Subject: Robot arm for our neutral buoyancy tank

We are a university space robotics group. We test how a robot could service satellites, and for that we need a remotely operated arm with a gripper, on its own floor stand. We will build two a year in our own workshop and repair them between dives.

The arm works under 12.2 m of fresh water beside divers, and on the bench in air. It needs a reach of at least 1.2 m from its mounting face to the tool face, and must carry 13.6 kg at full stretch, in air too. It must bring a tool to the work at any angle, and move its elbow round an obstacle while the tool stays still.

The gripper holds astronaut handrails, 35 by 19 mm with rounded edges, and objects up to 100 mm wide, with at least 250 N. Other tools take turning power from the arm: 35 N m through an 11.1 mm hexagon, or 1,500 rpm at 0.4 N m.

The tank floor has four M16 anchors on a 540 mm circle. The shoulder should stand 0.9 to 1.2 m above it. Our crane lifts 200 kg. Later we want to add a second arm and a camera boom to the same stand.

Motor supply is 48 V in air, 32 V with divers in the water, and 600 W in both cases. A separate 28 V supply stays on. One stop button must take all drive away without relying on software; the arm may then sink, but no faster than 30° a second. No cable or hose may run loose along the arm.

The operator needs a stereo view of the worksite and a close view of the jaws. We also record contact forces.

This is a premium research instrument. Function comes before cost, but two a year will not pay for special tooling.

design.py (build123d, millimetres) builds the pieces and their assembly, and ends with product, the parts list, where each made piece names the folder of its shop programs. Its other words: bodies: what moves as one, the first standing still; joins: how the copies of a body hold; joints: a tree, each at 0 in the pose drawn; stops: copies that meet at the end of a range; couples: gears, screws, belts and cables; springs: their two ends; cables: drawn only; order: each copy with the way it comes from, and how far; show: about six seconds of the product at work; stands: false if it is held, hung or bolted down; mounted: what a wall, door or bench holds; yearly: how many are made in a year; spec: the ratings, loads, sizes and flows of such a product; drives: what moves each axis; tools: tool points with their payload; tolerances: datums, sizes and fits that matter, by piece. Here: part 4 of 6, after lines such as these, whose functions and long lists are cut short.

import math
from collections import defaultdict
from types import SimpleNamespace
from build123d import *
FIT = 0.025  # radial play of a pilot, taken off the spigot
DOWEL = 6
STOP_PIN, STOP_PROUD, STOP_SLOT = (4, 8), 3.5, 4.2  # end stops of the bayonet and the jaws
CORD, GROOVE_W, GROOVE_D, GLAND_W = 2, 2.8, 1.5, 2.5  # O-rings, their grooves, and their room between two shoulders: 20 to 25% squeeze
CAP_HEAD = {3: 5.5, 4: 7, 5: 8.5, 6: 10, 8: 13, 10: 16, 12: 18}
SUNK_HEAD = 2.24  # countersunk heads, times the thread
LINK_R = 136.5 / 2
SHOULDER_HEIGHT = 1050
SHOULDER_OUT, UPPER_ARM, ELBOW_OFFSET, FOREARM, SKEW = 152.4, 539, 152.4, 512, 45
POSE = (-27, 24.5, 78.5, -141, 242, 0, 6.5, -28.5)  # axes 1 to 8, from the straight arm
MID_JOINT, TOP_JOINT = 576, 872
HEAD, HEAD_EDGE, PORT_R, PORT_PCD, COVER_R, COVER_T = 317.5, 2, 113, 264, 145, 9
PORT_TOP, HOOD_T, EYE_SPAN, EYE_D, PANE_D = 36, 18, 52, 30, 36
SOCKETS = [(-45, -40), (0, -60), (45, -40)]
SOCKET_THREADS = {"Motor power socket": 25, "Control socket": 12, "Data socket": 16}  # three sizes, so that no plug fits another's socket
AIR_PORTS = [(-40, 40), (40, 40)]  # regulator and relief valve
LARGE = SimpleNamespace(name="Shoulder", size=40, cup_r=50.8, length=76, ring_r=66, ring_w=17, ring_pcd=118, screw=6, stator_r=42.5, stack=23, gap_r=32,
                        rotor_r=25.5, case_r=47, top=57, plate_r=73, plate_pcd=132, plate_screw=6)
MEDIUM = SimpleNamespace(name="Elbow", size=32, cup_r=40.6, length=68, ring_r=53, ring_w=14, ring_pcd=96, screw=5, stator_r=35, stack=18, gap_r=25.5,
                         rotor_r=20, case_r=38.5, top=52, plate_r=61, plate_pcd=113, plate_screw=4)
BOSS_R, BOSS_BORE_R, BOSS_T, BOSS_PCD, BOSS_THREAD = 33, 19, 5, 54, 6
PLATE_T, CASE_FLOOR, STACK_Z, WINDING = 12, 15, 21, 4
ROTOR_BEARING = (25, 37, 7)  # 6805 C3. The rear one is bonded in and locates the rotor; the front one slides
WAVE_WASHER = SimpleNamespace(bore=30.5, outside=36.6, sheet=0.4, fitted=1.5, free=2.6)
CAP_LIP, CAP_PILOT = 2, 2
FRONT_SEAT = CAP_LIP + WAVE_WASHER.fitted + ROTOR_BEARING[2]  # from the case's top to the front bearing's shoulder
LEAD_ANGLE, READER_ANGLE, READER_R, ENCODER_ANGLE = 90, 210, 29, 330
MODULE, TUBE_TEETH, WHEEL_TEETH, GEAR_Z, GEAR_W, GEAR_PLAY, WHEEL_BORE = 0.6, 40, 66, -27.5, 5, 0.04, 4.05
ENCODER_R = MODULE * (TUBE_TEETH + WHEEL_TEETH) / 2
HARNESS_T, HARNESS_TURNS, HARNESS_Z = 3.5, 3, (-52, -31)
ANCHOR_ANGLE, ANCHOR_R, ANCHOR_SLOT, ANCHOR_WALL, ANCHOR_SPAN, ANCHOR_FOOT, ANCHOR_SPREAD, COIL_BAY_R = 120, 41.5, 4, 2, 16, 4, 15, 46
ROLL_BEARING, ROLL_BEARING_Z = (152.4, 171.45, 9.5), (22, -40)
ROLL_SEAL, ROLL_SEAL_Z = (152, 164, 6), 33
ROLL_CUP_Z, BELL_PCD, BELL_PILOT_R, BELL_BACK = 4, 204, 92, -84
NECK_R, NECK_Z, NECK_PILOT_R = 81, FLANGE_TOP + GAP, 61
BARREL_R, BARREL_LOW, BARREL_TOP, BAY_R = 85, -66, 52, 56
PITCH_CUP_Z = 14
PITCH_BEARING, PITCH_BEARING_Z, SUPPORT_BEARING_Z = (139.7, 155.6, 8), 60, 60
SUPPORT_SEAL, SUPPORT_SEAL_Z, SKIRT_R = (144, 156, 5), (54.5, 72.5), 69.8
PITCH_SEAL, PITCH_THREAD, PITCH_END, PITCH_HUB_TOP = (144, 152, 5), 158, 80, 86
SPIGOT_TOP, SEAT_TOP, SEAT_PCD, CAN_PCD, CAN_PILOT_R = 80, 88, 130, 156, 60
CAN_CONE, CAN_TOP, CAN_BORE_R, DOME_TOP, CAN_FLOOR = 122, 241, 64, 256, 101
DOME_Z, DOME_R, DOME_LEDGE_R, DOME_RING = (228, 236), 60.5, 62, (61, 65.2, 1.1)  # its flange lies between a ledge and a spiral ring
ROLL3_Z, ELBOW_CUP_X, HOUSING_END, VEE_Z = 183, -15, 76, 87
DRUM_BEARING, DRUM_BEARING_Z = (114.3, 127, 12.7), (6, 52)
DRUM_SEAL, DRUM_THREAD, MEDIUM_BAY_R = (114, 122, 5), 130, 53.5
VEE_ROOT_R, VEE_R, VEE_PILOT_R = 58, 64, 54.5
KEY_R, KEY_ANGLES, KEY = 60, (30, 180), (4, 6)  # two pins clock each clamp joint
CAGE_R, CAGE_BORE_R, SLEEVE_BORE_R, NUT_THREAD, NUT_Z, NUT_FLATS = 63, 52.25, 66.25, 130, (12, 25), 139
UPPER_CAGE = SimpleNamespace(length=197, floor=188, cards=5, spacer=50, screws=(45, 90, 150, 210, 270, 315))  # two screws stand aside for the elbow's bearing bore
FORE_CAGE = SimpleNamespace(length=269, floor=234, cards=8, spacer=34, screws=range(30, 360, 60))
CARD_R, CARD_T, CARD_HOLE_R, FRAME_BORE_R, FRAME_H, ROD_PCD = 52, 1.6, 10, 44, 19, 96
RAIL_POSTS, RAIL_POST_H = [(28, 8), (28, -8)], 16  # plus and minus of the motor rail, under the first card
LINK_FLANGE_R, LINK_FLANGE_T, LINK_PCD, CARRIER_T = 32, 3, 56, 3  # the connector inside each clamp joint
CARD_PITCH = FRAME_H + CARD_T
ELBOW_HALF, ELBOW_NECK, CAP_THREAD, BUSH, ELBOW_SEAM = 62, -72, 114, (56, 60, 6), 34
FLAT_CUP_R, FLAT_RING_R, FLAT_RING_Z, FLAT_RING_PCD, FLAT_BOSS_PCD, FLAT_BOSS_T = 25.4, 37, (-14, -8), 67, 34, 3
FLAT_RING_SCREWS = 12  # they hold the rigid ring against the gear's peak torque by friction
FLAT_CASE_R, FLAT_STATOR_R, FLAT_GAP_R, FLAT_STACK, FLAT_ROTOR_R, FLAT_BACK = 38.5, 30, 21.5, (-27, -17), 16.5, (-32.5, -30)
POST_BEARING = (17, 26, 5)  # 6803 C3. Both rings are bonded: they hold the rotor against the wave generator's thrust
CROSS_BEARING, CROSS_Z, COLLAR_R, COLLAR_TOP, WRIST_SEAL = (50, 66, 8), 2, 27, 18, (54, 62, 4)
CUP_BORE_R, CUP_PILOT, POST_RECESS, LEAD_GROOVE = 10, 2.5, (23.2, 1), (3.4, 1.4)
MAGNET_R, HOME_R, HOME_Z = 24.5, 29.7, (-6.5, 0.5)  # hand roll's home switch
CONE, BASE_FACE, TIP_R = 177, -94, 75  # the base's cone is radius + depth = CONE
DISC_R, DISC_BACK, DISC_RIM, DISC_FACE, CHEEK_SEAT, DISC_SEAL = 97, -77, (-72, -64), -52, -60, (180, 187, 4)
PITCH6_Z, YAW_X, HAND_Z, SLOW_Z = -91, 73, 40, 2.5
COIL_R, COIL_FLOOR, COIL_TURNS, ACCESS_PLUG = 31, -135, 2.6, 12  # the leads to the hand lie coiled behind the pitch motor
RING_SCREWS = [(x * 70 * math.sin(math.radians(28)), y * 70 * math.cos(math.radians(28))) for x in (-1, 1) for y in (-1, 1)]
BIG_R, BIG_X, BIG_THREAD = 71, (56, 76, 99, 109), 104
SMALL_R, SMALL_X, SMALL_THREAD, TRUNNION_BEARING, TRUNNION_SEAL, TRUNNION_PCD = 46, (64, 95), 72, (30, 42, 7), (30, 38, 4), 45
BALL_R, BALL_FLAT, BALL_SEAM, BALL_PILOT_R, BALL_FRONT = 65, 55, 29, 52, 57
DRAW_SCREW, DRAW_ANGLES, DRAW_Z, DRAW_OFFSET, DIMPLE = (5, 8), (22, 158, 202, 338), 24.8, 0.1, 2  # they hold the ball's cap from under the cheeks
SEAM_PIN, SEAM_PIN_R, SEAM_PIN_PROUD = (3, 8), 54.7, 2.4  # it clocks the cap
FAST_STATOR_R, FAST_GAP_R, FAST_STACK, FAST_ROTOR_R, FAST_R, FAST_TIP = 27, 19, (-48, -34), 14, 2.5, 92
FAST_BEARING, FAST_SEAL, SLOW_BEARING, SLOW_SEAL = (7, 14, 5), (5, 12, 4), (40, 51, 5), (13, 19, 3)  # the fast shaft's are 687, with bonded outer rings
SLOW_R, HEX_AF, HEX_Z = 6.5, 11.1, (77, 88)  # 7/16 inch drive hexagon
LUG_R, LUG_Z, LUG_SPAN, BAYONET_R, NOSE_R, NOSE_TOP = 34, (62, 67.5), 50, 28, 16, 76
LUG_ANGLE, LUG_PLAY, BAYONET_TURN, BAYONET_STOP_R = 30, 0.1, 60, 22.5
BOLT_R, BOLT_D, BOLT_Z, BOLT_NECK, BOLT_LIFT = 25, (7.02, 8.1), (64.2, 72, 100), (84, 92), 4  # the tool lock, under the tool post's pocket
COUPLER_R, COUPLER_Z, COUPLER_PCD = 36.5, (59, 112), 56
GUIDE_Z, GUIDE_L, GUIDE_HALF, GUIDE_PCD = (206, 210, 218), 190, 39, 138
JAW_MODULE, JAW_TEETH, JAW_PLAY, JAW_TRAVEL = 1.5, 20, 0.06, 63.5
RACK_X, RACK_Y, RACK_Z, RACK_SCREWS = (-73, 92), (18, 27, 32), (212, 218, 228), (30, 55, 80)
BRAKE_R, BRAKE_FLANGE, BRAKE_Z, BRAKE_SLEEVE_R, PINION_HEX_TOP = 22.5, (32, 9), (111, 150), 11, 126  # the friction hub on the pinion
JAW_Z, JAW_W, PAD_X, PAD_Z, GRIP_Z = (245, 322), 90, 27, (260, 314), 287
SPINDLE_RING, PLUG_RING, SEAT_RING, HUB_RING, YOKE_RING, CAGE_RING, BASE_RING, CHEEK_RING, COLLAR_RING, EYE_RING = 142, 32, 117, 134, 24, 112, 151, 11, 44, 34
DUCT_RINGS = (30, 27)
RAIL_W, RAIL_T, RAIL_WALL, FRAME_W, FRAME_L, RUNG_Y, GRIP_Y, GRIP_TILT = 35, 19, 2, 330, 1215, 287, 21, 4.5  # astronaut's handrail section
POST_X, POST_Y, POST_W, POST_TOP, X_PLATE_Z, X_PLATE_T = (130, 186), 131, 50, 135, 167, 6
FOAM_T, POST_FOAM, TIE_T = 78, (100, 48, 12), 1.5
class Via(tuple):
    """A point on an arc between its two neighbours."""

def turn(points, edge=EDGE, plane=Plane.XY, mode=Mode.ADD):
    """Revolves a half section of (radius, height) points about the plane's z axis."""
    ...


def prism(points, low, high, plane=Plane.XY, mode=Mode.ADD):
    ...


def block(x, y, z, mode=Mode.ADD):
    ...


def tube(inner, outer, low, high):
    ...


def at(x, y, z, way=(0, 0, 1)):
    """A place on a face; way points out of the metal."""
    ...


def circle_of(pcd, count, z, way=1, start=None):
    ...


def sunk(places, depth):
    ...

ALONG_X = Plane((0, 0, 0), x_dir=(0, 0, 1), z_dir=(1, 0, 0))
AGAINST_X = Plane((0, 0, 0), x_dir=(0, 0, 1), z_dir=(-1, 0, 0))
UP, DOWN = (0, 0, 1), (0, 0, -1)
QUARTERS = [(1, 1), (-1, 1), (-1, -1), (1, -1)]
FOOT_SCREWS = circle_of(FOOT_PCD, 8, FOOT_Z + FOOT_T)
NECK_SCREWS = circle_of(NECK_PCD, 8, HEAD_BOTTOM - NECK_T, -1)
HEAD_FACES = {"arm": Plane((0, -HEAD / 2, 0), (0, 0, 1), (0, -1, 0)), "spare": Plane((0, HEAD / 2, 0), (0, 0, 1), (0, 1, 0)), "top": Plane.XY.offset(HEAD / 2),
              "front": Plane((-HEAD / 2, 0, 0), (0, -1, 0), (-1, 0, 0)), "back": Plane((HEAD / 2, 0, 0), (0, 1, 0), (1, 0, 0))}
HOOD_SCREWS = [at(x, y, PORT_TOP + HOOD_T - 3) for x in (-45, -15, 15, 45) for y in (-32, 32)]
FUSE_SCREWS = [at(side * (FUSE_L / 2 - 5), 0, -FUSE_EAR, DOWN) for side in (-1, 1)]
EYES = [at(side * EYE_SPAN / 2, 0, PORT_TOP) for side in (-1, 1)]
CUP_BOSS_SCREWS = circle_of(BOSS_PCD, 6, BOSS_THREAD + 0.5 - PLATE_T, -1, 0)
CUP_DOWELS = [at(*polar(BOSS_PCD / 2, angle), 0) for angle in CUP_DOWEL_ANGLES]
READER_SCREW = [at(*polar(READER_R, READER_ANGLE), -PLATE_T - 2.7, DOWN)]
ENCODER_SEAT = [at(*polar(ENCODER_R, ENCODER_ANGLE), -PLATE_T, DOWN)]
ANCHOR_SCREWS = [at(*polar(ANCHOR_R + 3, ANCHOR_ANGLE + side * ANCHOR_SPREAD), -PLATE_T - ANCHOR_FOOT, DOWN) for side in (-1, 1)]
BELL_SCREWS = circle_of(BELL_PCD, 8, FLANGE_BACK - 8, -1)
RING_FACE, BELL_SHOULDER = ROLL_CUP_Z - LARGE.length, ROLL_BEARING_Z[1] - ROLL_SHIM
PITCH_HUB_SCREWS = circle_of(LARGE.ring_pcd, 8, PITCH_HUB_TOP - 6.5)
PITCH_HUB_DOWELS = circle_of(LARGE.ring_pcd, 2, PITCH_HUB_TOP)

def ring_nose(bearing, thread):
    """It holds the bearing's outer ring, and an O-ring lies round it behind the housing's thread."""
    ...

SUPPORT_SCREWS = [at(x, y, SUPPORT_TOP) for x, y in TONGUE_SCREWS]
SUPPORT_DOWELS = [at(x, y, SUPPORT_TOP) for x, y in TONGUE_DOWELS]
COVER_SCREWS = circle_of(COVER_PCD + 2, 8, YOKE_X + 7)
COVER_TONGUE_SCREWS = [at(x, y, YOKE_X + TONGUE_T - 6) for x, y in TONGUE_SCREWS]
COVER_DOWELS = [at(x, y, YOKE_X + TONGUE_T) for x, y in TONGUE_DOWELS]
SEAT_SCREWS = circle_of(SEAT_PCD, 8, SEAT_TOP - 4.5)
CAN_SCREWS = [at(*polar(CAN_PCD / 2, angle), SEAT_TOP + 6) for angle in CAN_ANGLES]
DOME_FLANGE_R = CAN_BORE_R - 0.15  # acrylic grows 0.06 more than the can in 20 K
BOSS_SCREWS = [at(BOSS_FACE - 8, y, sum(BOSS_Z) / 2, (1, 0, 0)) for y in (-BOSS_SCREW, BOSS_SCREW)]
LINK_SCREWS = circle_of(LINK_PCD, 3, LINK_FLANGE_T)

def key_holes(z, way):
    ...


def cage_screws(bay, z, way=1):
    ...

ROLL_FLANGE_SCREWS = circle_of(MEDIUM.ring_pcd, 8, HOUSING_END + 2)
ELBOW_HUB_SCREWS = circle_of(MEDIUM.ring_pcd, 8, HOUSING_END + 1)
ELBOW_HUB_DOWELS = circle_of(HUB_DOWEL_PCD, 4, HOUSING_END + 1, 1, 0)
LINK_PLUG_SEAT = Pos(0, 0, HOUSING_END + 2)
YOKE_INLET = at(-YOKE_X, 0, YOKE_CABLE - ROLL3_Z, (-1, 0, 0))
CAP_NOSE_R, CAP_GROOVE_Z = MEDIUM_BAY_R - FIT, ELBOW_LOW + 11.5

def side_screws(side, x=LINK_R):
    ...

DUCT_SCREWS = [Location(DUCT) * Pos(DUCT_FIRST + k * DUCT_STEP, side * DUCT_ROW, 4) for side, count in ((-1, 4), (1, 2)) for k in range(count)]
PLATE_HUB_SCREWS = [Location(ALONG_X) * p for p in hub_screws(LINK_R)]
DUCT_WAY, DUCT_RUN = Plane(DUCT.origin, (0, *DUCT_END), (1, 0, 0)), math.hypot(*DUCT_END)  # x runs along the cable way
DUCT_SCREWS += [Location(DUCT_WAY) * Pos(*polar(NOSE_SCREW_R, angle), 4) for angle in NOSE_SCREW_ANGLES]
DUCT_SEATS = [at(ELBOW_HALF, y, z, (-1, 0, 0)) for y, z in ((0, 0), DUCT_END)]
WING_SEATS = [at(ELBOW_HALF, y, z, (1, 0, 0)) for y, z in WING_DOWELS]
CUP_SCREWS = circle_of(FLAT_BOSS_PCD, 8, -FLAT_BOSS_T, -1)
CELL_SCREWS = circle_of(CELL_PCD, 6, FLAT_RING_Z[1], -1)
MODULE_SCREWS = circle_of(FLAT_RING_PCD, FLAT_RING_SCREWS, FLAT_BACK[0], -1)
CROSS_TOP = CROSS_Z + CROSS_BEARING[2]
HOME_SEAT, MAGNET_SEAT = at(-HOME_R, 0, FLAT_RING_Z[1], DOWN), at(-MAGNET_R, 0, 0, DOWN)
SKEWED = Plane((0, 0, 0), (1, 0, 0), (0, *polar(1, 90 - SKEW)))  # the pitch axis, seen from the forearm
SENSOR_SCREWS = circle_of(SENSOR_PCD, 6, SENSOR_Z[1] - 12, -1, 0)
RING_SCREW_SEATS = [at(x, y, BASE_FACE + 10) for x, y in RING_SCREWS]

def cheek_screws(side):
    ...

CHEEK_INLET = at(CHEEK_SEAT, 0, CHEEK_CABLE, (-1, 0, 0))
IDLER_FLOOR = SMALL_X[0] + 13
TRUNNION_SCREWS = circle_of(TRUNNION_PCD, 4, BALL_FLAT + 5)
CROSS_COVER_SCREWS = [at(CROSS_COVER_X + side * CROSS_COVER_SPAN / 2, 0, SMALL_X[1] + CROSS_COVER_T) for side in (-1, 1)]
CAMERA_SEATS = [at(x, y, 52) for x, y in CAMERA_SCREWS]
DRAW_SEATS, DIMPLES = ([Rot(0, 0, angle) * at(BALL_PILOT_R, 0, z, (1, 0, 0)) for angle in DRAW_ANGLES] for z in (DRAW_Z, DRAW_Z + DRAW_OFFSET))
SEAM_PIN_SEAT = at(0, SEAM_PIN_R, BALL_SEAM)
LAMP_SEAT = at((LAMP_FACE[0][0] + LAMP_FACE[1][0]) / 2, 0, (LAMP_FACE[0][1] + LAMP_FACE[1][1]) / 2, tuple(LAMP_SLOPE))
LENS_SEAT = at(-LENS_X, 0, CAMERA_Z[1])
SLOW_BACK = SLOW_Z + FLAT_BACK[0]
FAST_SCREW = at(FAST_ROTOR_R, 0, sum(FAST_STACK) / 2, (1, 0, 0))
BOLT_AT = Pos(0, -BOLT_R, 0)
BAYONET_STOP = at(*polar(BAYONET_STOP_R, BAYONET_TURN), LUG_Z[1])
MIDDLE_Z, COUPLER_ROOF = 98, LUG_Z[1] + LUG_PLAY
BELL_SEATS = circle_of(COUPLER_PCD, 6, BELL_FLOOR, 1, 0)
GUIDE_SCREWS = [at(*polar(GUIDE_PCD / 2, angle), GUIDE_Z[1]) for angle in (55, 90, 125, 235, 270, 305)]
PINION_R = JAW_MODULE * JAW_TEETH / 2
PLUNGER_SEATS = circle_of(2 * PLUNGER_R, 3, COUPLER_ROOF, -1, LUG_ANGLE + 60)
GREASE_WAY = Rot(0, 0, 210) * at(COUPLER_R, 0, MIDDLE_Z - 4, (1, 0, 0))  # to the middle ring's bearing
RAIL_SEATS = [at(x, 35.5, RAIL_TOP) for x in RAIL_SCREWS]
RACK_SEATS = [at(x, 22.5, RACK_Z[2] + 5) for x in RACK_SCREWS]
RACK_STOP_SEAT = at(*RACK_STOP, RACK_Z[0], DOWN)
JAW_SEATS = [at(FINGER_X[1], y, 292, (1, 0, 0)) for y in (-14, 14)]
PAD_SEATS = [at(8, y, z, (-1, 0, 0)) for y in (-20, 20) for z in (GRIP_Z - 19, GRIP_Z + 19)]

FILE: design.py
def make_tie(length, height, width):
    """A cable tie round a bundle of this section."""
    with BuildPart() as tie:
        prism([(x * (length / 2 + TIE_T), y * (height / 2 + TIE_T), -TIE_T) for x, y in QUARTERS], 0, width)
        block((-length / 2, length / 2), (-height / 2, height / 2), (0, width), Mode.SUBTRACT)
        block((length / 2, length / 2 + width), (-width, width * 0.7), (-width * 0.25, width * 1.25))
    return tie.part


def make_float():
    with BuildPart() as foam:
        prism([(-170, -15, -30), (-120, -98, -20), (128, -98, -15), (126, 55, -20), (74, 98, -30), (-186, 98, -15)], 0, FOAM_T)
    return foam.part


def make_slab(length, width, thickness, radius):
    with BuildPart() as slab:
        prism([(x * length / 2, y * width / 2, -radius) for x, y in QUARTERS], 0, thickness)
    return slab.part


def make_post_float():
    return make_slab(*POST_FOAM, 6)


# ---------------------------------------------------------------- screws

def make_screw(kind, size, length):
    d, r = size, size / 2
    head = {"cap": [(r, 0), (CAP_HEAD[d] / 2, 0), (CAP_HEAD[d] / 2, d, 0.1 * d), (0, d)], "button": [(r, 0), (0.95 * d, 0), (0.95 * d, 0.1 * d), Via((0.72 * d, 0.37 * d)), (0.4 * d, 0.55 * d), (0, 0.55 * d)],
            "sunk": [(r, -(SUNK_HEAD - 1) * r), (SUNK_HEAD * r, 0), (0, 0)], "set": [(r, 0), (0, 0)]}[kind]
    with BuildPart() as screw:
        turn([(0, -length), (r, -length, 0.1 * d), *head], 0)
        with BuildSketch(Plane.XY.offset(head[-1][1])):
            RegularPolygon({"cap": 0.4, "set": 0.25}.get(kind, 0.31) * d, 6, major_radius=False)
        extrude(amount=-0.4 * d, mode=Mode.SUBTRACT)
    return screw.part


def make_draw_screw():
    """Its origin is where the point of its cone would be."""
    r, length = DRAW_SCREW[0] / 2, DRAW_SCREW[1] + 0.4
    with BuildPart() as screw:
        turn([(0, 0.4), (0.4, 0.4), (r, r), (r, length, 0.4), (0, length)], 0)
        with BuildSketch(Plane.XY.offset(length)):
            RegularPolygon(r / 2, 6, major_radius=False)
        extrude(amount=-r, mode=Mode.SUBTRACT)
    return screw.part


def make_nut():
    with BuildPart() as nut:
        with BuildSketch():
            RegularPolygon(2.75, 6, major_radius=False)
            Circle(1.5, mode=Mode.SUBTRACT)
        extrude(amount=2.4)
    return nut.part


KNOB_BAND = tube(25, 26.5, 26, 37)


# ---------------------------------------------------------------- frames of the links

HEAD_CENTRE = Pos(0, 0, SHOULDER_HEIGHT)
FACE = {name: HEAD_CENTRE * Location(plane) for name, plane in HEAD_FACES.items()}
MOUNT = FACE["arm"]
SHOULDER = MOUNT * Rot(0, 0, POSE[0])
YOKE = SHOULDER * Pos(0, 0, SHOULDER_OUT) * Rot(POSE[1], 0, 0)
UPPER = YOKE * Rot(0, 0, POSE[2])
ELBOW = UPPER * Pos(0, 0, UPPER_ARM) * Rot(POSE[3], 0, 0)
ROLL5 = ELBOW * Pos(0, -ELBOW_OFFSET, 0)
FORE = ROLL5 * Rot(0, 0, POSE[4])
WRIST = FORE * Pos(0, 0, FOREARM)
SKEW_BASE = WRIST * Location(SKEWED)
FORK = SKEW_BASE * Rot(0, 0, POSE[5])
BALL = FORK * Rot(POSE[6], 0, 0)
HAND = BALL * Rot(0, 0, POSE[7])
FIXTURE = HAND * Pos(0, GRIP_Y, GRIP_Z) * Rot(0, GRIP_TILT, 0) * Pos(-FRAME_W / 2, 0, 0)
TO_X, FROM_X, FLIP = Location(ALONG_X), Location(AGAINST_X), Rot(180, 0, 0)
TEE = SHOULDER * Pos(0, 0, SHOULDER_OUT) * TO_X

# Where each drive lies: its motor's side, then its output's
ROLL1_UNIT = [frame * Pos(0, 0, ROLL_CUP_Z) * FLIP for frame in (SHOULDER, MOUNT)]
PITCH2_UNIT = [frame * Pos(0, 0, PITCH_CUP_Z) * FLIP for frame in (TEE, YOKE * TO_X)]
ROLL3_UNIT = [frame * Pos(0, 0, ROLL3_Z) for frame in (YOKE, UPPER)]
PITCH4_UNIT = [frame * TO_X * Pos(0, 0, ELBOW_CUP_X) for frame in (UPPER * Pos(0, 0, UPPER_ARM), ELBOW)]
ROLL5_UNIT = [ROLL5 * Rot(0, 0, -135), FORE]  # the coil's anchor follows the cable way's mouth
PITCH6_UNIT = [frame * Pos(0, 0, PITCH6_Z) for frame in (SKEW_BASE, FORK)]
YAW_UNIT = [frame * TO_X * Pos(0, 0, YAW_X) * FLIP for frame in (FORK, BALL)]
HAND_UNIT = [frame * Pos(0, 0, HAND_Z) for frame in (BALL, HAND)]
SLOW_UNIT = [frame * Pos(0, 0, SLOW_Z) for frame in (BALL, HAND)]
UPPER_BAY, FORE_BAY = ROLL3_UNIT[1] * Pos(0, 0, VEE_Z), FORE * Pos(0, 0, VEE_Z)


def point(frame, *local):
    return [round(v, 3) for v in (frame * Pos(*local)).position]


def heading(frame, way=UP):
    return [round(v, 6) for v in (frame * Pos(*way)).position - frame.position]


def lift(frame, z):
    return frame * Pos(0, 0, z)


# ---------------------------------------------------------------- copies and their order

PLACES, BODIES, JOINS, SCREWS, O_RINGS = defaultdict(list), defaultdict(list), [], {}, {}
JOINTS, COUPLES, STOPS, SPRINGS, MOTORS = [], [], [], [], {}
STANDARD = {"cap": "ISO4762", "sunk": "ISO10642", "button": "ISO7380", "set": "ISO4026"}
SCREW_NAME = {"cap": "Cap screw", "sunk": "Countersunk screw", "button": "Button screw", "set": "Set screw"}


def copy_of(piece, body, place):
    PLACES[piece].append(place)
    BODIES[body].append(f"{piece}-{len(PLACES[piece])}")
    return BODIES[body][-1]


class Bench:
    """A sub-assembly and its steps. A way is given in the frame of the copy that comes from there."""

    def __init__(self, name):
        self.name, self.steps = name, []

    def step(self, copies, frame, way, travel, **more):
        self.steps.append({"put": copies, "from": heading(frame, way), "travel": travel, **more} if self.steps else {"put": copies})

    def put(self, piece, body, place, way=UP, travel=150, glue=None, press=None, weld=None, **more):
        name = copy_of(piece, body, place)
        self.step([name], place, way, travel, **more)
        JOINS.extend([name, other, kind] for kind, other in (("glue", glue), ("press", press), ("weld", weld)) if other)
        return name

    def wrap(self, piece, body, place, how="opened"):
        name = copy_of(piece, body, place)
        self.steps.append({"put": [name], "in_place": how})
        return name

    def fit(self, bench, frame, way=UP, travel=200, **more):
        self.steps.append({"group": bench.name, "steps": bench.steps})
        self.step([f"@{bench.name}"], frame, way, travel, **more)

    def screws(self, kind, size, length, body, frame, seats, travel=60, sideways=False, wet=False):
        """Screws in the air space are alloy steel, wet ones stainless A4-80. sideways: each is brought over its hole from the side."""
        piece = f"Stainless {SCREW_NAME[kind].lower()} M{size}x{length}" if wet else f"{SCREW_NAME[kind]} M{size}x{length}"
        SCREWS[piece] = (kind, size, length)
        if sideways:
            for seat in seats:
                path = [heading(frame, (0, 0, length + travel)), heading(frame, (3 * seat.position.X, 3 * seat.position.Y, 0))]
                self.steps.append({"put": [copy_of(piece, body, frame * seat)], "path": path})
            return
        self.step([copy_of(piece, body, frame * seat) for seat in seats], frame * seats[0], UP, length + travel)

    def dowels(self, length, body, frame, heads, tight_in, bonded_in=None):
        """heads are the places of the pins' driven ends."""
        for head in heads:
            self.put(f"Dowel pin {DOWEL}x{length}", body, lift(frame * head, -length), UP, 40, press=tight_in, glue=bonded_in)

    def stop_pin(self, body, face, **join):
        return self.put("Stop pin", body, lift(face, STOP_PROUD - STOP_PIN[1]), UP, 30, **join)

    def o_ring(self, body, frame, radius, z):
        """A ring that is stretched on this radius; z is its middle."""
        bore = int(2 * radius + 0.25)
        O_RINGS[f"O-ring {bore}x{CORD}"] = bore
        self.wrap(f"O-ring {bore}x{CORD}", body, lift(frame, z))

    def face_ring(self, body, face, bore):
        O_RINGS[f"O-ring {bore}x{CORD}"] = bore
        self.put(f"O-ring {bore}x{CORD}", body, lift(face, -GROOVE_D / 2), UP, 30)

    def bearing(self, piece, outer_body, inner_body, place, way=UP, travel=150):
        rings = [copy_of(f"{piece} outer ring", outer_body, place), copy_of(f"{piece} inner ring", inner_body, place)]
        self.step(rings, place, way, travel)
        return rings


def seat(rings, housing=None, shaft=None, bonded=None):
    """The rings are pressed into the housing and onto the shaft; where only one is, the other may be bonded to its seat."""
    JOINS.extend([ring, other or bonded, "press" if other else "glue"] for ring, other in zip(rings, (housing, shaft)) if other or bonded)


def hinge(name, on, moves, frame, way=UP, limits=None, angle=0):
    JOINTS.append({"name": name, "type": "hinge", "on": on, "moves": moves, "at": point(frame, 0, 0, 0), "axis": heading(frame, way)})
    if limits:
        JOINTS[-1]["range"] = [limit - angle for limit in limits]


X_WAY = (1, 0, 0)
GEAR_SET = {"shoulder roll": "Shoulder", "shoulder pitch": "Shoulder", "elbow roll": "Elbow", "elbow pitch": "Elbow", "wrist roll": "Wrist roll"}
hinge("shoulder roll", "stand", "shoulder", MOUNT, UP, (-288, 288), POSE[0])
hinge("shoulder pitch", "shoulder", "yoke", YOKE, X_WAY, (-112.5, 112.5), POSE[1])
hinge("elbow roll", "yoke", "upper arm", ROLL3_UNIT[0], UP, (-288, 288), POSE[2])
hinge("elbow pitch", "upper arm", "elbow", ELBOW, X_WAY, (-180, 0), POSE[3])
hinge("wrist roll", "elbow", "forearm", ROLL5, UP, (-288, 288), POSE[4])
hinge("wrist pitch", "forearm", "fork", PITCH6_UNIT[0], UP, (-270, 270), POSE[5])
hinge("wrist yaw", "fork", "ball", FORK, X_WAY, (-100, 100), POSE[6])
hinge("hand roll", "ball", "hand", HAND_UNIT[0])
# The slow drive is endless; with the gripper on, the racks' stop pins end its turn, and the jaws are homed against them.
hinge("slow tool drive", "hand", "slow shaft", HAND, DOWN, (0, math.degrees(JAW_TRAVEL / PINION_R)))
hinge("fast tool drive", "ball", "fast shaft", BALL)


COILED = {"elbow roll": HARNESS_TURNS - POSE[2] / 360, "wrist roll": HARNESS_TURNS - POSE[4] / 360}  # turns of each coil


def spool_of(frame, joint):
    """The coil runs inward clockwise."""
    return frame * Rot(0, 0, ANCHOR_ANGLE - 360 * COILED[joint])


def drive_cartridge(joint, drive, unit, body, output, ratio):
    """Motor, strain wave gear, both encoders and the cable tube of axes 1 to 5. The ratio is signed about the cup's axis."""
    bench, inner, name = Bench(f"{joint} drive"), Bench(f"{joint} rotor"), drive.name
    frame, rotor, wheel = unit[0], f"{joint} rotor", f"{joint} encoder"
    case = bench.put(f"{name} motor case", body, frame)
    rear = bench.bearing("Bearing 6805", body, rotor, lift(frame, CASE_FLOOR - ROTOR_BEARING[2]))
    stator_copy = bench.put(f"{name} stator", body, frame, glue=case)
    shaft = inner.put(f"{name} rotor shaft", rotor, frame)
    MOTORS[joint] = [stator_copy, inner.put(f"{name} rotor", rotor, frame, glue=shaft)]
    bench.fit(inner, frame)
    front = bench.bearing("Bearing 6805", body, rotor, lift(frame, drive.top - FRONT_SEAT))
    bench.put("Wave washer", body, lift(frame, drive.top - CAP_LIP - WAVE_WASHER.fitted))
    bench.put(f"{name} motor cap", body, frame)
    seat(rear, shaft=shaft, bonded=case)
    seat(front, shaft=shaft)
    generator = bench.put(f"{GEAR_SET[joint]} wave generator", rotor, frame, glue=shaft)
    cup = bench.put(f"{GEAR_SET[joint]} flexspline", body, frame, DOWN)
    plate = bench.put(f"{name} motor plate", body, frame, DOWN)
    bench.screws("cap", BOSS_THREAD, 20, body, frame, CUP_BOSS_SCREWS)
    bench.dowels(16, body, frame, [lift(p, BOSS_T - 16.2) * FLIP for p in CUP_DOWELS], plate, cup)
    bench.put("Motor encoder head", body, frame * Rot(0, 0, READER_ANGLE), DOWN)
    bench.screws("cap", 3, 8, body, frame, READER_SCREW)
    bench.put("Motor encoder disc", rotor, frame, DOWN, glue=shaft)
    encoder = frame * ENCODER_SEAT[0]
    spindle = copy_of("Absolute encoder shaft", wheel, encoder)
    bench.step([copy_of("Absolute encoder", body, encoder), spindle], encoder, UP, 60)
    tube_copy = bench.put(f"{name} cable tube", output, unit[1])
    mesh = frame * Rot(0, 0, ENCODER_ANGLE) * Pos(0, 0, GEAR_Z)
    gear = bench.put("Tube gear", output, mesh, DOWN, glue=tube_copy)
    follower = bench.put("Encoder wheel", wheel, mesh * Pos(ENCODER_R, 0, 0) * Rot(0, 0, 180 / WHEEL_TEETH), DOWN, glue=spindle)
    if joint in COILED:
        bench.put("Coil anchor", body, frame, DOWN)
        bench.screws("cap", 3, 10, body, frame, ANCHOR_SCREWS)
        bench.put("Coil spool", output, spool_of(frame, joint), DOWN, glue=tube_copy)
    hinge(rotor, body, rotor, frame)
    hinge(wheel, body, wheel, mesh * Pos(ENCODER_R, 0, 0))
    spline = f"{GEAR_SET[joint]} circular spline"
    COUPLES.append({"follows": rotor, "drive": joint, "ratio": ratio, "between": [generator, cup if output == "stand" else f"{spline}-{len(PLACES[spline]) + 1}"], "unit": True})
    COUPLES.append({"follows": wheel, "drive": joint, "ratio": -math.copysign(TUBE_TEETH / WHEEL_TEETH, ratio), "between": [follower, gear]})
    return bench


def medium_joint(bench, joint, unit, body, output, ratio, hub):
    """Fills the housing of axis 3, 4 or 5."""
    drive = drive_cartridge(joint, MEDIUM, unit, body, output, ratio)
    bench.fit(drive, unit[0])
    bench.screws("cap", 4, 20, body, unit[0], circle_of(MEDIUM.plate_pcd, 8, 0))
    turning = Bench(f"{joint} drum")
    drum = turning.put("Output drum", output, unit[1])
    seat(turning.bearing("Elbow bearing", body, output, lift(unit[0], DRUM_BEARING_Z[0]), DOWN), shaft=drum)
    turning.put("Bearing spacer", body, unit[0])
    seat(turning.bearing("Elbow bearing", body, output, lift(unit[0], DRUM_BEARING_Z[1])), shaft=drum)
    turning.put(f"{GEAR_SET[joint]} circular spline", output, unit[1])
    bench.fit(turning, unit[0])
    bench.o_ring(body, unit[0], ring_nose(DRUM_BEARING, DRUM_THREAD), HOUSING_END - 10 + GLAND_W / 2)
    sealing = Bench(f"{joint} seal")
    sealing.put("Elbow lip seal", body, lift(unit[0], HOUSING_END - 4.5 - DRUM_SEAL[2]), DOWN, press=sealing.put("Elbow seal ring", body, unit[0]))
    bench.fit(sealing, unit[0])
    lid = Bench(f"{joint} hub")
    lid.put(hub, output, unit[1])
    lid.o_ring(output, unit[1], MEDIUM.ring_r - GROOVE_D, MEDIUM.length + 2 + GROOVE_W / 2)
    bench.fit(lid, unit[0])
    bench.put("Tube nut", output, lift(unit[1], MEDIUM.length))
    if hub == "Elbow hub":
        bench.screws("sunk", 5, 35, output, unit[1], ELBOW_HUB_SCREWS, wet=True)
        return
    bench.screws("cap", 5, 35, output, unit[1], ROLL_FLANGE_SCREWS)
    bench.put("Link plug", output, unit[1] * LINK_PLUG_SEAT)
    bench.screws("cap", 3, 8, output, unit[1] * LINK_PLUG_SEAT, LINK_SCREWS)
    bench.o_ring(output, unit[1], VEE_PILOT_R, VEE_Z - GLAND_W / 2)
    for hole in key_holes(VEE_Z - KEY[1] / 2, 1):
        bench.put("Clamp key", output, unit[1] * hole, UP, 30)


def card_stack(bench, body, floor, cards, spacer=0):
    """floor is the face that the first frame stands on. In a link, spacers carry the socket of its clamp joint above the cards. Returns the floor, the stack's height and the socket's place."""
    top = len(cards) * CARD_PITCH
    end = top + spacer + CARRIER_T * bool(spacer)
    bench.step([copy_of("Rail post", body, floor * Pos(x, y, 0)) for x, y in RAIL_POSTS], floor, UP, 260)
    for k, card in enumerate(cards):
        bench.put("Card frame", body, lift(floor, k * CARD_PITCH), UP, 260)
        bench.put(card, body, lift(floor, k * CARD_PITCH + FRAME_H), UP, 260)
    bench.step([copy_of(f"Tie rod M3x{round(end + 12)}", body, floor * p) for p in circle_of(ROD_PCD, 4, end + 3.5)], floor, UP, 320)
    if spacer:
        bench.step([copy_of(f"Spacer 6x{spacer}", body, floor * p) for p in circle_of(ROD_PCD, 4, top)], floor, UP, 120)
        bench.put("Socket carrier", body, lift(floor, top + spacer))
        bench.put("Link socket", body, lift(floor, end))
        bench.screws("cap", 3, 6, body, lift(floor, end), LINK_SCREWS)
    bench.step([copy_of("Nut M3", body, floor * p) for p in circle_of(ROD_PCD, 4, end)], floor, UP, 200)
    return SimpleNamespace(floor=floor, top=top, socket=lift(floor, end))


def card_bay(bench, name, bay, body, frame, cards):
    cage, land = Bench(f"{name} cage"), SLEEVE_BORE_R - 2 * FIT
    cage.put(f"{name} cage", body, frame)
    for z in (NUT_Z[1] + 6, bay.length - 14):
        cage.o_ring(body, frame, land - GROOVE_D, z + GROOVE_W / 2)
    if bay is FORE_CAGE:
        cage.o_ring(body, frame, CAGE_BORE_R - 0.15, bay.length - 3.5 - GROOVE_W / 2)
    else:
        cage.face_ring(body, lift(frame, bay.length), CAGE_RING)
    bench.fit(cage, frame, DOWN)
    bench.screws("cap", 6, 16, body, frame, cage_screws(bay, bay.floor, -1), bay.floor + 20)
    return card_stack(bench, body, lift(frame, bay.floor) * FLIP, cards, bay.spacer)


def close_bay(bench, name, bay, body, frame):
    """The link's leads are plugged in through the cage's windows before this."""
    bench.put(f"{name} sleeve", body, frame, DOWN, bay.length + 20)
    bench.put("Sleeve nut", body, frame, DOWN)


def band_clamp(bench, piece, body, place, halves):
    clamp = bench.wrap(piece, body, place)
    JOINS.extend([clamp, half, "clamp"] for half in halves)


def wrist_output(bench, host, joint, unit, body, output):
    """The crossed roller bearing and the hub of a wrist axis, into its host from behind."""
    cell = Bench(f"{joint} bearing")
    housing = cell.put("Bearing cell", body, unit[0])
    rings = cell.bearing("Wrist bearing", body, output, lift(unit[0], CROSS_Z))
    hub = cell.put("Wrist hub", output, unit[1], DOWN)
    seat(rings, housing, hub)
    if joint == "hand roll":  # it has no absolute encoder: this switch and the motor's index pulse give its zero
        cell.put("Home magnet", output, unit[1] * MAGNET_SEAT, UP, 30, glue=hub)
        cell.put("Home switch", body, unit[0] * Pos(-HOME_R, 0, 0), DOWN, 30, glue=housing)
    if joint != "wrist pitch":
        bench.put("Wrist lip seal", body, lift(unit[0], CROSS_TOP + 1), DOWN, press=host)
    bench.fit(cell, unit[0], DOWN)
    bench.screws("cap", 3, 10, body, unit[0], CELL_SCREWS)
    if joint != "wrist pitch":
        bench.put("Seal collar", output, unit[1])
        bench.face_ring(output, lift(unit[1], COLLAR_TOP), COLLAR_RING)


def wrist_drive(bench, joint, unit, body, output, cup_screw, ratio):
    """The flat strain wave gear and the pancake motor of a wrist axis."""
    frame, rotor, motor, inner = unit[0], f"{joint} rotor", Bench(f"{joint} motor"), Bench(f"{joint} rotor")
    cup = bench.put("Wrist flexspline", output, unit[1], DOWN)
    bench.screws("cap", 4, cup_screw, output, unit[1], CUP_SCREWS)
    bench.put("Wrist circular spline", body, frame, DOWN)
    post = motor.put("Rotor post", body, frame)
    motor.put("Wrist encoder head", body, frame, glue=post)
    outer = Bench(f"{joint} stator")
    coils = outer.put("Wrist stator", body, frame, glue=outer.put("Stator ring", body, frame))
    motor.fit(outer, frame)
    hub = inner.put("Rotor hub", rotor, frame)
    magnets = inner.put("Wrist rotor", rotor, frame, DOWN, glue=hub)
    inner.put("Wrist encoder disc", rotor, frame, DOWN, glue=magnets)
    for k in (1, 0):
        rings = inner.bearing("Bearing 6803", rotor, body, lift(frame, FLAT_STACK[0] + 0.5 + k * POST_BEARING[2]), DOWN)
        JOINS.extend([ring, host, "glue"] for ring, host in zip(rings, (hub, post)))
    generator = inner.put("Wrist wave generator", rotor, frame, glue=hub)
    motor.fit(inner, frame)
    MOTORS[joint] = [coils, magnets]
    bench.fit(motor, frame, DOWN)
    hinge(rotor, body, rotor, frame)
    COUPLES.append({"follows": rotor, "drive": joint, "ratio": ratio, "between": [generator, cup], "unit": True})
    return post

def build_stand(robot):
    here = Location()
    robot.put("Base plate", "stand", here)
    lower = robot.put("Lower column", "stand", here)
    robot.screws("cap", 8, 25, "stand", here, FOOT_SCREWS, 10, True, wet=True)
    robot.put("Pad foam", "stand", here, UP, 300, glue=robot.put("Column pad", "stand", here, UP, 600))
    upper = robot.put("Upper column", "stand", here)
    band_clamp(robot, "Column clamp", "stand", Pos(0, 0, MID_JOINT) * Rot(0, 0, -75), (lower, upper))
    head = Bench("head")
    head.put("Head", "stand", HEAD_CENTRE)
    neck = head.put("Neck ring", "stand", here, DOWN)
    head.screws("sunk", 6, 16, "stand", here, NECK_SCREWS, wet=True)
    for name, piece in (("top", "Blank cover"), ("spare", "Blank cover"), ("back", "Connector plate"), ("front", "Port cover")):
        cover, face = Bench(f"{name} cover"), FACE[name]
        plate = cover.put(piece, "stand", face)
        cover.o_ring("stand", face, PORT_R - GROOVE_D, -7 + GROOVE_W / 2)
        if name == "back":
            for fitting, (x, y) in zip([*SOCKET_THREADS, "Air regulator", "Relief valve"], SOCKETS + AIR_PORTS):
                cover.put(fitting, "stand", face * Pos(x, y, COVER_T))
            cover.put("Fuse holder", "stand", face, DOWN)
            cover.screws("cap", 4, 10, "stand", face, FUSE_SCREWS)
        if name == "front":
            hood = Bench("camera hood")
            rim = hood.put("Camera hood", "stand", face)
            for eye in EYES:
                cover.put("Head camera", "stand", lift(face * eye, -PORT_TOP), DOWN, glue=plate)
                cover.face_ring("stand", face * eye, EYE_RING)
                hood.put("Camera pane", "stand", lift(face * eye, -PORT_TOP), glue=rim)
            cover.fit(hood, face)
            cover.screws("cap", 3, 20, "stand", face, HOOD_SCREWS, wet=True)
        head.fit(cover, face)
        head.screws(*(("sunk", 10, 25) if piece == "Blank cover" else ("cap", 6, 25)), "stand", face, circle_of(PORT_PCD, 8, COVER_T), wet=True)
    robot.fit(head, here)
    band_clamp(robot, "Column clamp", "stand", Pos(0, 0, TOP_JOINT) * Rot(0, 0, -115), (upper, neck))


CAN_CARDS = ["Power card", "Driver card", "Driver card", "Processor card", "Processor card", "Lamp card"]
UPPER_CARDS = ["Processor card", "Power card", "Driver card", "Driver card", "Processor card"]
FORE_CARDS = ["Driver card"] * 6 + ["Processor card", "Power card"]
STACKS = {}


def build_shoulder():
    bench, pitch, roll = Bench("shoulder"), PITCH2_UNIT, ROLL1_UNIT
    tee = bench.put("Shoulder tee", "shoulder", TEE)
    drive = drive_cartridge("shoulder pitch", LARGE, pitch, "shoulder", "yoke", -101)
    bench.fit(drive, pitch[0])
    bench.screws("cap", 6, 25, "shoulder", pitch[0], circle_of(LARGE.plate_pcd, 8, 0), 90)
    drum = Bench("shoulder pitch drum")
    carrier = drum.put("Pitch drum", "yoke", pitch[1])
    seat(drum.bearing("Pitch bearing", "shoulder", "yoke", lift(pitch[0], PITCH_BEARING_Z)), shaft=carrier)
    drum.put("Shoulder circular spline", "yoke", pitch[1])
    bench.fit(drum, pitch[0])
    bench.o_ring("shoulder", pitch[0], ring_nose(PITCH_BEARING, PITCH_THREAD), PITCH_END - 10 + GLAND_W / 2)
    sealing = Bench("shoulder pitch seal")
    sealing.put("Pitch lip seal", "shoulder", lift(pitch[0], PITCH_END - 4.5 - PITCH_SEAL[2]), DOWN, press=sealing.put("Pitch seal ring", "shoulder", pitch[0]))
    bench.fit(sealing, pitch[0])
    bench.put("Pitch hub", "yoke", pitch[1])
    bench.put("Tube nut", "yoke", lift(pitch[1], LARGE.length))
    bench.screws("cap", 6, 30, "yoke", pitch[1], PITCH_HUB_SCREWS)
    bench.dowels(16, "yoke", pitch[1], sunk(PITCH_HUB_DOWELS, -6.2), "Pitch hub-1")
    support = Bench("shoulder pitch support")
    ring = support.put("Support ring", "yoke", YOKE * TO_X)
    seat(support.bearing("Pitch bearing", "yoke", "shoulder", lift(TEE, SUPPORT_BEARING_Z), DOWN), shaft=tee)
    support.put("Support seal", "yoke", lift(TEE, SUPPORT_SEAL_Z[0] + SUPPORT_SEAL[2]) * FLIP, press=ring)
    support.put("Support seal", "yoke", lift(TEE, SUPPORT_SEAL_Z[1]), press=ring)
    bench.fit(support, TEE)
    plug = Bench("port plug")
    plug.put("Port plug", "shoulder", TEE * TO_X)
    plug.face_ring("shoulder", lift(TEE * TO_X, BARREL_R - 3) * FLIP, PLUG_RING)
    bench.fit(plug, TEE * TO_X)

    # Shoulder roll. Both bearings are pressed onto the bare spindle, and their outer rings then slip into the flange
    front, turning = Bench("shoulder flange"), Bench("shoulder spindle")
    flange = front.put("Shoulder flange", "stand", MOUNT)
    front.o_ring("stand", MOUNT, PORT_R - GROOVE_D, -7 + GROOVE_W / 2)
    front.put("Roll lip seal", "stand", lift(MOUNT, ROLL_SEAL_Z), DOWN, press=flange)
    spindle = turning.put("Shoulder spindle", "shoulder", SHOULDER)
    seat(turning.bearing("Roll bearing", "stand", "shoulder", lift(MOUNT, ROLL_BEARING_Z[0])), shaft=spindle)
    turning.put("Roll spacer", "stand", MOUNT, DOWN)
    seat(turning.bearing("Roll bearing", "stand", "shoulder", lift(MOUNT, ROLL_BEARING_Z[1]), DOWN), shaft=spindle)
    front.fit(turning, MOUNT, DOWN)
    front.face_ring("shoulder", lift(SHOULDER, NECK_Z), SPINDLE_RING)
    bench.fit(front, MOUNT, DOWN)
    drive = drive_cartridge("shoulder roll", LARGE, roll, "shoulder", "stand", 101)
    bench.fit(drive, roll[0])
    bench.screws("cap", 6, 50, "shoulder", roll[0], circle_of(LARGE.plate_pcd, 8, 0))
    back = Bench("shoulder bell")
    back.put("Shoulder bell", "stand", MOUNT)
    back.put("Bearing shim", "stand", lift(MOUNT, BELL_SHOULDER))
    back.put("Shoulder circular spline", "stand", roll[1], DOWN)
    back.screws("cap", 6, 25, "stand", MOUNT, circle_of(LARGE.ring_pcd, 8, RING_FACE + LARGE.ring_w))
    bench.fit(back, MOUNT, DOWN)
    bench.screws("cap", 6, 20, "stand", MOUNT, BELL_SCREWS)
    bench.put("Tube nut", "stand", lift(roll[1], LARGE.length))

    # The yoke. Housing and cover each come square onto their faces, and the harness is drawn through the cover's tunnel as it closes
    roller = Bench("elbow roll")
    housing = roller.put("Elbow roll housing", "yoke", ROLL3_UNIT[0])
    medium_joint(roller, "elbow roll", ROLL3_UNIT, "yoke", "upper arm", 101, "Roll flange")
    bench.fit(roller, YOKE * FROM_X)
    bench.screws("sunk", 6, 20, "yoke", YOKE * TO_X, SUPPORT_SCREWS, wet=True)
    bench.face_ring("yoke", lift(pitch[1], PITCH_HUB_TOP), HUB_RING)
    bench.face_ring("yoke", ROLL3_UNIT[0] * YOKE_INLET, YOKE_RING)
    bench.put("Lower cover", "yoke", YOKE * FROM_X)
    bench.screws("cap", 4, 12, "yoke", YOKE * FROM_X, COVER_SCREWS, wet=True)
    bench.screws("cap", 6, 12, "yoke", YOKE * FROM_X, COVER_TONGUE_SCREWS, wet=True)
    bench.dowels(16, "yoke", YOKE * TO_X, SUPPORT_DOWELS, housing)
    bench.dowels(16, "yoke", YOKE * FROM_X, COVER_DOWELS, housing)

    # The can of cards
    bench.face_ring("shoulder", lift(TEE, SPIGOT_TOP), SEAT_RING)
    bench.o_ring("shoulder", TEE, SKIRT_R - GROOVE_D, SPIGOT_TOP - GLAND_W / 2)
    bench.put("Can seat", "shoulder", TEE)
    bench.o_ring("shoulder", TEE, CAN_PILOT_R - GROOVE_D, SEAT_TOP + 3 + GROOVE_W / 2)
    bench.screws("cap", 4, 12, "shoulder", TEE, SEAT_SCREWS, wet=True)
    bench.put("Can cage", "shoulder", TEE)
    STACKS["can"] = card_stack(bench, "shoulder", lift(TEE, CAN_FLOOR), CAN_CARDS)
    lid, dome = Bench("can"), Bench("dome")
    lid.put("Can", "shoulder", TEE)
    dome.put("Dome", "shoulder", TEE)
    dome.o_ring("shoulder", TEE, DOME_FLANGE_R - GROOVE_D, DOME_Z[0] + 2.5 + GROOVE_W / 2)
    lid.fit(dome, TEE)
    lid.wrap("Spiral ring", "shoulder", TEE, "wound")
    lid.put("Can boss", "shoulder", TEE, X_WAY)
    lid.screws("cap", 4, 20, "shoulder", TEE, BOSS_SCREWS, wet=True)
    bench.fit(lid, TEE)
    bench.screws("cap", 4, 12, "shoulder", TEE, CAN_SCREWS, wet=True)
    return bench


def build_upper_arm():
    bench = Bench("upper arm")
    bench.put("Elbow tee", "upper arm", PITCH4_UNIT[0])
    medium_joint(bench, "elbow pitch", PITCH4_UNIT, "upper arm", "elbow", 101, "Elbow hub")
    cap = Bench("elbow cap")
    cap.put("Elbow cap", "upper arm", PITCH4_UNIT[0])
    cap.o_ring("upper arm", PITCH4_UNIT[0], MEDIUM_BAY_R - GROOVE_D, CAP_GROOVE_Z + GROOVE_W / 2)
    bench.fit(cap, PITCH4_UNIT[0], DOWN)
    STACKS["upper"] = card_bay(bench, "Upper arm", UPPER_CAGE, "upper arm", UPPER_BAY, UPPER_CARDS)
    roller = Bench("wrist roll")
    roller.put("Wrist roll housing", "elbow", ROLL5)
    medium_joint(roller, "wrist roll", ROLL5_UNIT, "elbow", "forearm", 61, "Roll flange")
    roller.dowels(12, "elbow", ELBOW, sunk(WING_SEATS, -4), "Wrist roll housing-1")
    plate = Bench("drive plate")
    plate.put("Drive plate", "elbow", ELBOW)
    for port, ring in zip(DUCT_SEATS, DUCT_RINGS):
        plate.face_ring("elbow", ELBOW * port, ring)
    bench.dowels(20, "elbow", PITCH4_UNIT[1], sunk(ELBOW_HUB_DOWELS, -4), "Elbow hub-1", "Elbow circular spline-2")
    bench.fit(plate, ELBOW, X_WAY)
    bench.screws("sunk", 5, 12, "elbow", ELBOW, PLATE_HUB_SCREWS, wet=True)
    bench.fit(roller, ELBOW, (-1, 0, 0))
    bench.screws("sunk", 5, 16, "elbow", ELBOW, side_screws(1), wet=True)
    idler = Bench("idler plate")
    idler.put("Elbow bush", "elbow", ELBOW * FROM_X * Pos(0, 0, LINK_R - BUSH[2]), press=idler.put("Idler plate", "elbow", ELBOW))
    bench.fit(idler, ELBOW, (-1, 0, 0))
    bench.screws("sunk", 5, 16, "elbow", ELBOW, side_screws(-1), wet=True)
    duct = Bench("duct cover")
    duct.put("Duct cover", "elbow", ELBOW)
    duct.put("Duct gasket", "elbow", lift(ELBOW * Location(DUCT_WAY), GROOVE_D / 2), DOWN, 30)
    bench.fit(duct, ELBOW, X_WAY)
    bench.screws("cap", 3, 10, "elbow", ELBOW, DUCT_SCREWS, wet=True)
    close_bay(bench, "Upper arm", UPPER_CAGE, "upper arm", UPPER_BAY)
    return bench


def build_ball():
    bench = Bench("ball")
    cap = bench.put("Ball cap", "ball", BALL)
    wrist_output(bench, cap, "hand roll", HAND_UNIT, "ball", "hand")
    face = Bench("tool face")
    plate = face.put("Bayonet plate", "hand", HAND)
    face.put("Slow shaft bush", "hand", lift(HAND, LUG_Z[0]), press=plate)
    face.put("Slow shaft seal", "hand", lift(HAND, NOSE_TOP - 3.5), press=plate)
    face.stop_pin("hand", HAND * BAYONET_STOP, press=plate)
    bench.fit(face, HAND)
    wrist_drive(bench, "hand roll", HAND_UNIT, "ball", "hand", 25, -120)
    slow, sealed = Bench("slow shaft carrier"), Bench("slow shaft")
    slow.put("Slow drive carrier", "ball", SLOW_UNIT[0])
    rings = slow.bearing("Slow bearing", "ball", "slow shaft", SLOW_UNIT[0])
    shaft = sealed.put("Slow shaft", "slow shaft", HAND)
    sealed.put("Fast shaft bush", "slow shaft", lift(HAND, HEX_Z[1] - 8), press=shaft)
    sealed.put("Fast shaft seal", "slow shaft", lift(HAND, SLOW_Z - CUP_PILOT), DOWN, press=shaft)
    slow.fit(sealed, HAND)
    seat(rings, shaft=shaft)
    bench.fit(slow, BALL, DOWN)
    post = wrist_drive(bench, "slow tool drive", SLOW_UNIT, "ball", "slow shaft", 8, 120)
    fast = Bench("fast rotor")
    hub = fast.put("Fast rotor hub", "fast shaft", BALL)
    fast.put("Fast shaft", "fast shaft", BALL, glue=hub)
    fast.screws("set", 3, 10, "fast shaft", BALL, sunk([FAST_SCREW], FAST_ROTOR_R - FAST_R - 10), 10)
    magnets = fast.put("Fast rotor", "fast shaft", BALL, glue=hub)
    for k in range(2):
        seat(fast.bearing("Bearing 687", "ball", "fast shaft", lift(BALL, SLOW_BACK + 1 + k * FAST_BEARING[2])), shaft=hub, bonded=post)
    bench.fit(fast, BALL, DOWN)
    case = Bench("fast stator")
    MOTORS["fast tool drive"] = [case.put("Fast stator", "ball", BALL, glue=case.put("Fast motor case", "ball", BALL)), magnets]
    bench.fit(case, BALL, DOWN)
    bench.screws("cap", 3, 70, "ball", BALL, circle_of(FLAT_RING_PCD, FLAT_RING_SCREWS, SLOW_BACK - 3, -1))
    shell = Bench("ball shell")
    shell.put("Seam pin", "ball", lift(BALL * SEAM_PIN_SEAT, SEAM_PIN_PROUD - SEAM_PIN[1]), UP, 30, press=shell.put("Ball shell", "ball", BALL))
    shell.o_ring("ball", BALL, BALL_PILOT_R - GROOVE_D, BALL_SEAM - 10 + GLAND_W / 2)
    shell.o_ring("ball", BALL * FROM_X, 11, BALL_FLAT - 1.3)
    bench.fit(shell, BALL, DOWN)
    for draw in sunk(DRAW_SEATS, DIMPLE - DRAW_OFFSET):
        bench.put("Draw screw", "ball", BALL * draw, UP, 30)
    bench.put("Trunnion", "ball", BALL * FROM_X)
    bench.screws("cap", 3, 10, "ball", BALL * FROM_X, TRUNNION_SCREWS, wet=True)
    camera = Bench("wrist camera")
    block_copy = camera.put("Camera block", "ball", BALL)
    camera.put("Wrist camera", "ball", BALL * LENS_SEAT, glue=block_copy)
    camera.put("Wrist lamp", "ball", BALL * LAMP_SEAT, glue=block_copy)
    bench.fit(camera, BALL)
    bench.screws("cap", 3, 20, "ball", BALL, CAMERA_SEATS, wet=True)
    return bench


def build_wrist():
    yaw, big, small = Bench("wrist yaw"), FORK * TO_X, FORK * FROM_X
    wrist_output(yaw, yaw.put("Drive cheek", "fork", big), "wrist yaw", YAW_UNIT, "fork", "ball")
    yaw.fit(build_ball(), small)
    wrist_drive(yaw, "wrist yaw", YAW_UNIT, "fork", "ball", 30, 120)
    yaw.screws("sunk", 3, 30, "fork", YAW_UNIT[0], MODULE_SCREWS)
    yaw.o_ring("fork", big, BIG_THREAD / 2 - GROOVE_D, BIG_X[3] - 9 + GLAND_W / 2)
    yaw.put("Yaw cover", "fork", big)
    idler = Bench("idler cheek")
    cheek = idler.put("Idler cheek", "fork", small)
    idler.put("Trunnion seal", "fork", lift(small, SMALL_X[0] + 1.5), press=cheek)
    idler.put("Cross cover", "fork", small)
    idler.screws("button", 3, 6, "fork", small, CROSS_COVER_SCREWS, wet=True)
    yaw.fit(idler, small)
    seat(yaw.bearing("Bearing 6806", "fork", "ball", lift(small, IDLER_FLOOR - TRUNNION_BEARING[2])), cheek, "Trunnion-1")
    yaw.put("Yaw encoder ring", "ball", small, glue="Trunnion-1")
    yaw.put("Yaw encoder head", "fork", small, glue=cheek)
    yaw.o_ring("fork", small, SMALL_THREAD / 2 - GROOVE_D, SMALL_X[1] - 7 + GLAND_W / 2)
    yaw.put("Idler cover", "fork", small)
    for side in (big, small):
        yaw.face_ring("fork", side * CHEEK_INLET, CHEEK_RING)

    bench = Bench("wrist")
    disc = bench.put("Wrist disc", "fork", FORK)
    bench.fit(yaw, FORK)
    bench.screws("cap", 5, 20, "fork", FORK, cheek_screws(1) + cheek_screws(-1), wet=True)
    bench.put("Pitch encoder ring", "fork", FORK, DOWN, glue=disc)
    gold = Bench("pitch ring")
    ring = gold.put("Pitch ring", "forearm", SKEW_BASE)
    gold.put("Disc lip seal", "forearm", lift(SKEW_BASE, DISC_BACK), press=ring)
    gold.face_ring("forearm", lift(SKEW_BASE, BASE_FACE) * FLIP, BASE_RING)
    gold.put("Pitch encoder head", "forearm", SKEW_BASE, glue=ring)
    wrist_output(gold, ring, "wrist pitch", PITCH6_UNIT, "forearm", "fork")
    bench.fit(gold, FORK, DOWN)
    wrist_drive(bench, "wrist pitch", PITCH6_UNIT, "forearm", "fork", 20, -120)
    bench.screws("sunk", 3, 30, "forearm", PITCH6_UNIT[0], MODULE_SCREWS)
    return bench


def build_forearm():
    bench = Bench("forearm")
    bench.put("Wrist base", "forearm", WRIST)
    bench.put("Force sensor", "forearm", WRIST, DOWN)
    bench.screws("cap", 6, 20, "forearm", WRIST, SENSOR_SCREWS)
    STACKS["fore"] = card_bay(bench, "Forearm", FORE_CAGE, "forearm", FORE_BAY, FORE_CARDS)
    bench.fit(build_wrist(), SKEW_BASE)
    bench.screws("cap", 5, 16, "forearm", SKEW_BASE, RING_SCREW_SEATS, 30)
    bench.screws("set", ACCESS_PLUG, 12, "fork", FORK, [at(x, y, CHEEK_SEAT) for x, y in RING_SCREWS], 10, True, wet=True)
    close_bay(bench, "Forearm", FORE_CAGE, "forearm", FORE_BAY)
    return bench


JAWS = {"upper jaw": HAND * Rot(0, 0, 180), "lower jaw": HAND}


def build_gripper(bench):
    outer = Bench("coupler")
    coupler = outer.put("Tool coupler", "hand", HAND)
    outer.step([copy_of("Ball plunger", "hand", HAND * lift(p, LUG_PLAY) * FLIP) for p in PLUNGER_SEATS], HAND, DOWN, 40)
    outer.screws("set", 6, 6, "hand", HAND, sunk([GREASE_WAY], 0.5), wet=True)
    bench.fit(outer, HAND, UP, 60, turn={"at": point(HAND, 0, 0, 0), "axis": heading(HAND), "angle": BAYONET_TURN})
    lock = HAND * BOLT_AT
    bolt = bench.put("Lock bolt", "lock bolt", lock, UP, 60)
    spring = bench.put("Lock spring", "hand", lift(lock, BOLT_Z[2]), UP, 30)
    JOINTS.append({"name": "tool lock", "type": "slide", "on": "hand", "moves": "lock bolt", "at": point(lock, 0, 0, BOLT_Z[1]), "axis": heading(HAND), "range": [0, BOLT_LIFT]})
    SPRINGS.append({"copy": spring, "from": ["lock bolt", point(lock, 0, 0, BOLT_Z[2])], "to": ["hand", point(lock, 0, 0, COUPLER_Z[1])]})
    ring = bench.put("Middle ring", "slow shaft", HAND)
    seat(bench.bearing("Bearing 6804", "hand", "slow shaft", lift(HAND, MIDDLE_Z)), coupler, ring)
    bell = bench.put("Gripper bell", "hand", HAND)
    STOPS.extend({"joint": "tool lock", "at": end, "between": [bolt, other]} for end, other in ((0, coupler), (BOLT_LIFT, bell)))
    brake = [copy_of("Friction hub case", "hand", HAND), copy_of("Friction hub sleeve", "slow shaft", HAND)]
    bench.step(brake, HAND, UP, 150)
    next(joint for joint in JOINTS if joint["name"] == "slow tool drive")["holds_by"] = brake
    bench.screws("cap", 4, 25, "hand", HAND, sunk(BELL_SEATS, -BRAKE_FLANGE[1]), 100, wet=True)
    guide = bench.put("Jaw guide", "hand", HAND)
    bench.screws("cap", 4, 12, "hand", HAND, GUIDE_SCREWS, wet=True)
    rings = bench.bearing("Bearing 6802", "hand", "slow shaft", lift(HAND, GUIDE_Z[2] - 7))
    pinion = bench.put("Pinion", "slow shaft", HAND)
    seat(rings, guide, pinion)
    for body, frame in JAWS.items():
        pinned = Bench(f"{body} rack")
        rack = pinned.put("Rack", body, frame)
        STOPS.append({"joint": body, "at": JAW_TRAVEL, "between": [pinned.stop_pin(body, frame * RACK_STOP_SEAT, glue=rack), guide]})
        bench.fit(pinned, frame)
        bench.put("Guide rail", "hand", frame)
        bench.screws("sunk", 4, 16, "hand", frame, RAIL_SEATS, wet=True)
        JOINTS.append({"name": body, "type": "slide", "on": "hand", "moves": body, "at": point(frame, 0, 0, RACK_Z[1]), "axis": heading(frame, X_WAY), "range": [0, JAW_TRAVEL]})
        COUPLES.append({"follows": body, "drive": "slow tool drive", "ratio": math.radians(PINION_R), "between": [rack, pinion]})
    for body, frame in JAWS.items():
        bench.put("Jaw slide", body, frame)
        bench.screws("cap", 5, 12, body, frame, RACK_SEATS, wet=True)


def build_jaw(body, frame):
    bench = Bench(body)
    bench.put("Jaw", body, frame)
    bench.put("Jaw facing", body, frame, (-1, 0, 0), glue=bench.put("Jaw pad", body, frame, (-1, 0, 0)))
    bench.screws("cap", 3, 25, body, frame, PAD_SEATS, wet=True)
    bench.put("Finger", body, frame, X_WAY)
    bench.screws("cap", 5, 16, body, frame, JAW_SEATS, wet=True)
    return bench


JAW_OPEN = 40
OPEN_ANGLE = round(math.degrees(JAW_OPEN / PINION_R), 1)
POST_LEAN = math.degrees(math.atan2(FRAME_W / 2 - 21 - POST_X[0], POST_TOP))
POST_FRAMES = [Pos(0, j * POST_Y, 0) * Rot(0, 0, 90 - 90 * i) for i, j in QUARTERS]
POST_INSIDE = Pos(FRAME_W / 2 - 21, 0, 0) * Rot(0, -POST_LEAN, 0) * FROM_X
HOOK_PADS = {"Long hook pad": ((54, 58, 2, 1), (234, 134)), "Short hook pad": ((44, 46, 2, 1), (214, 190))}
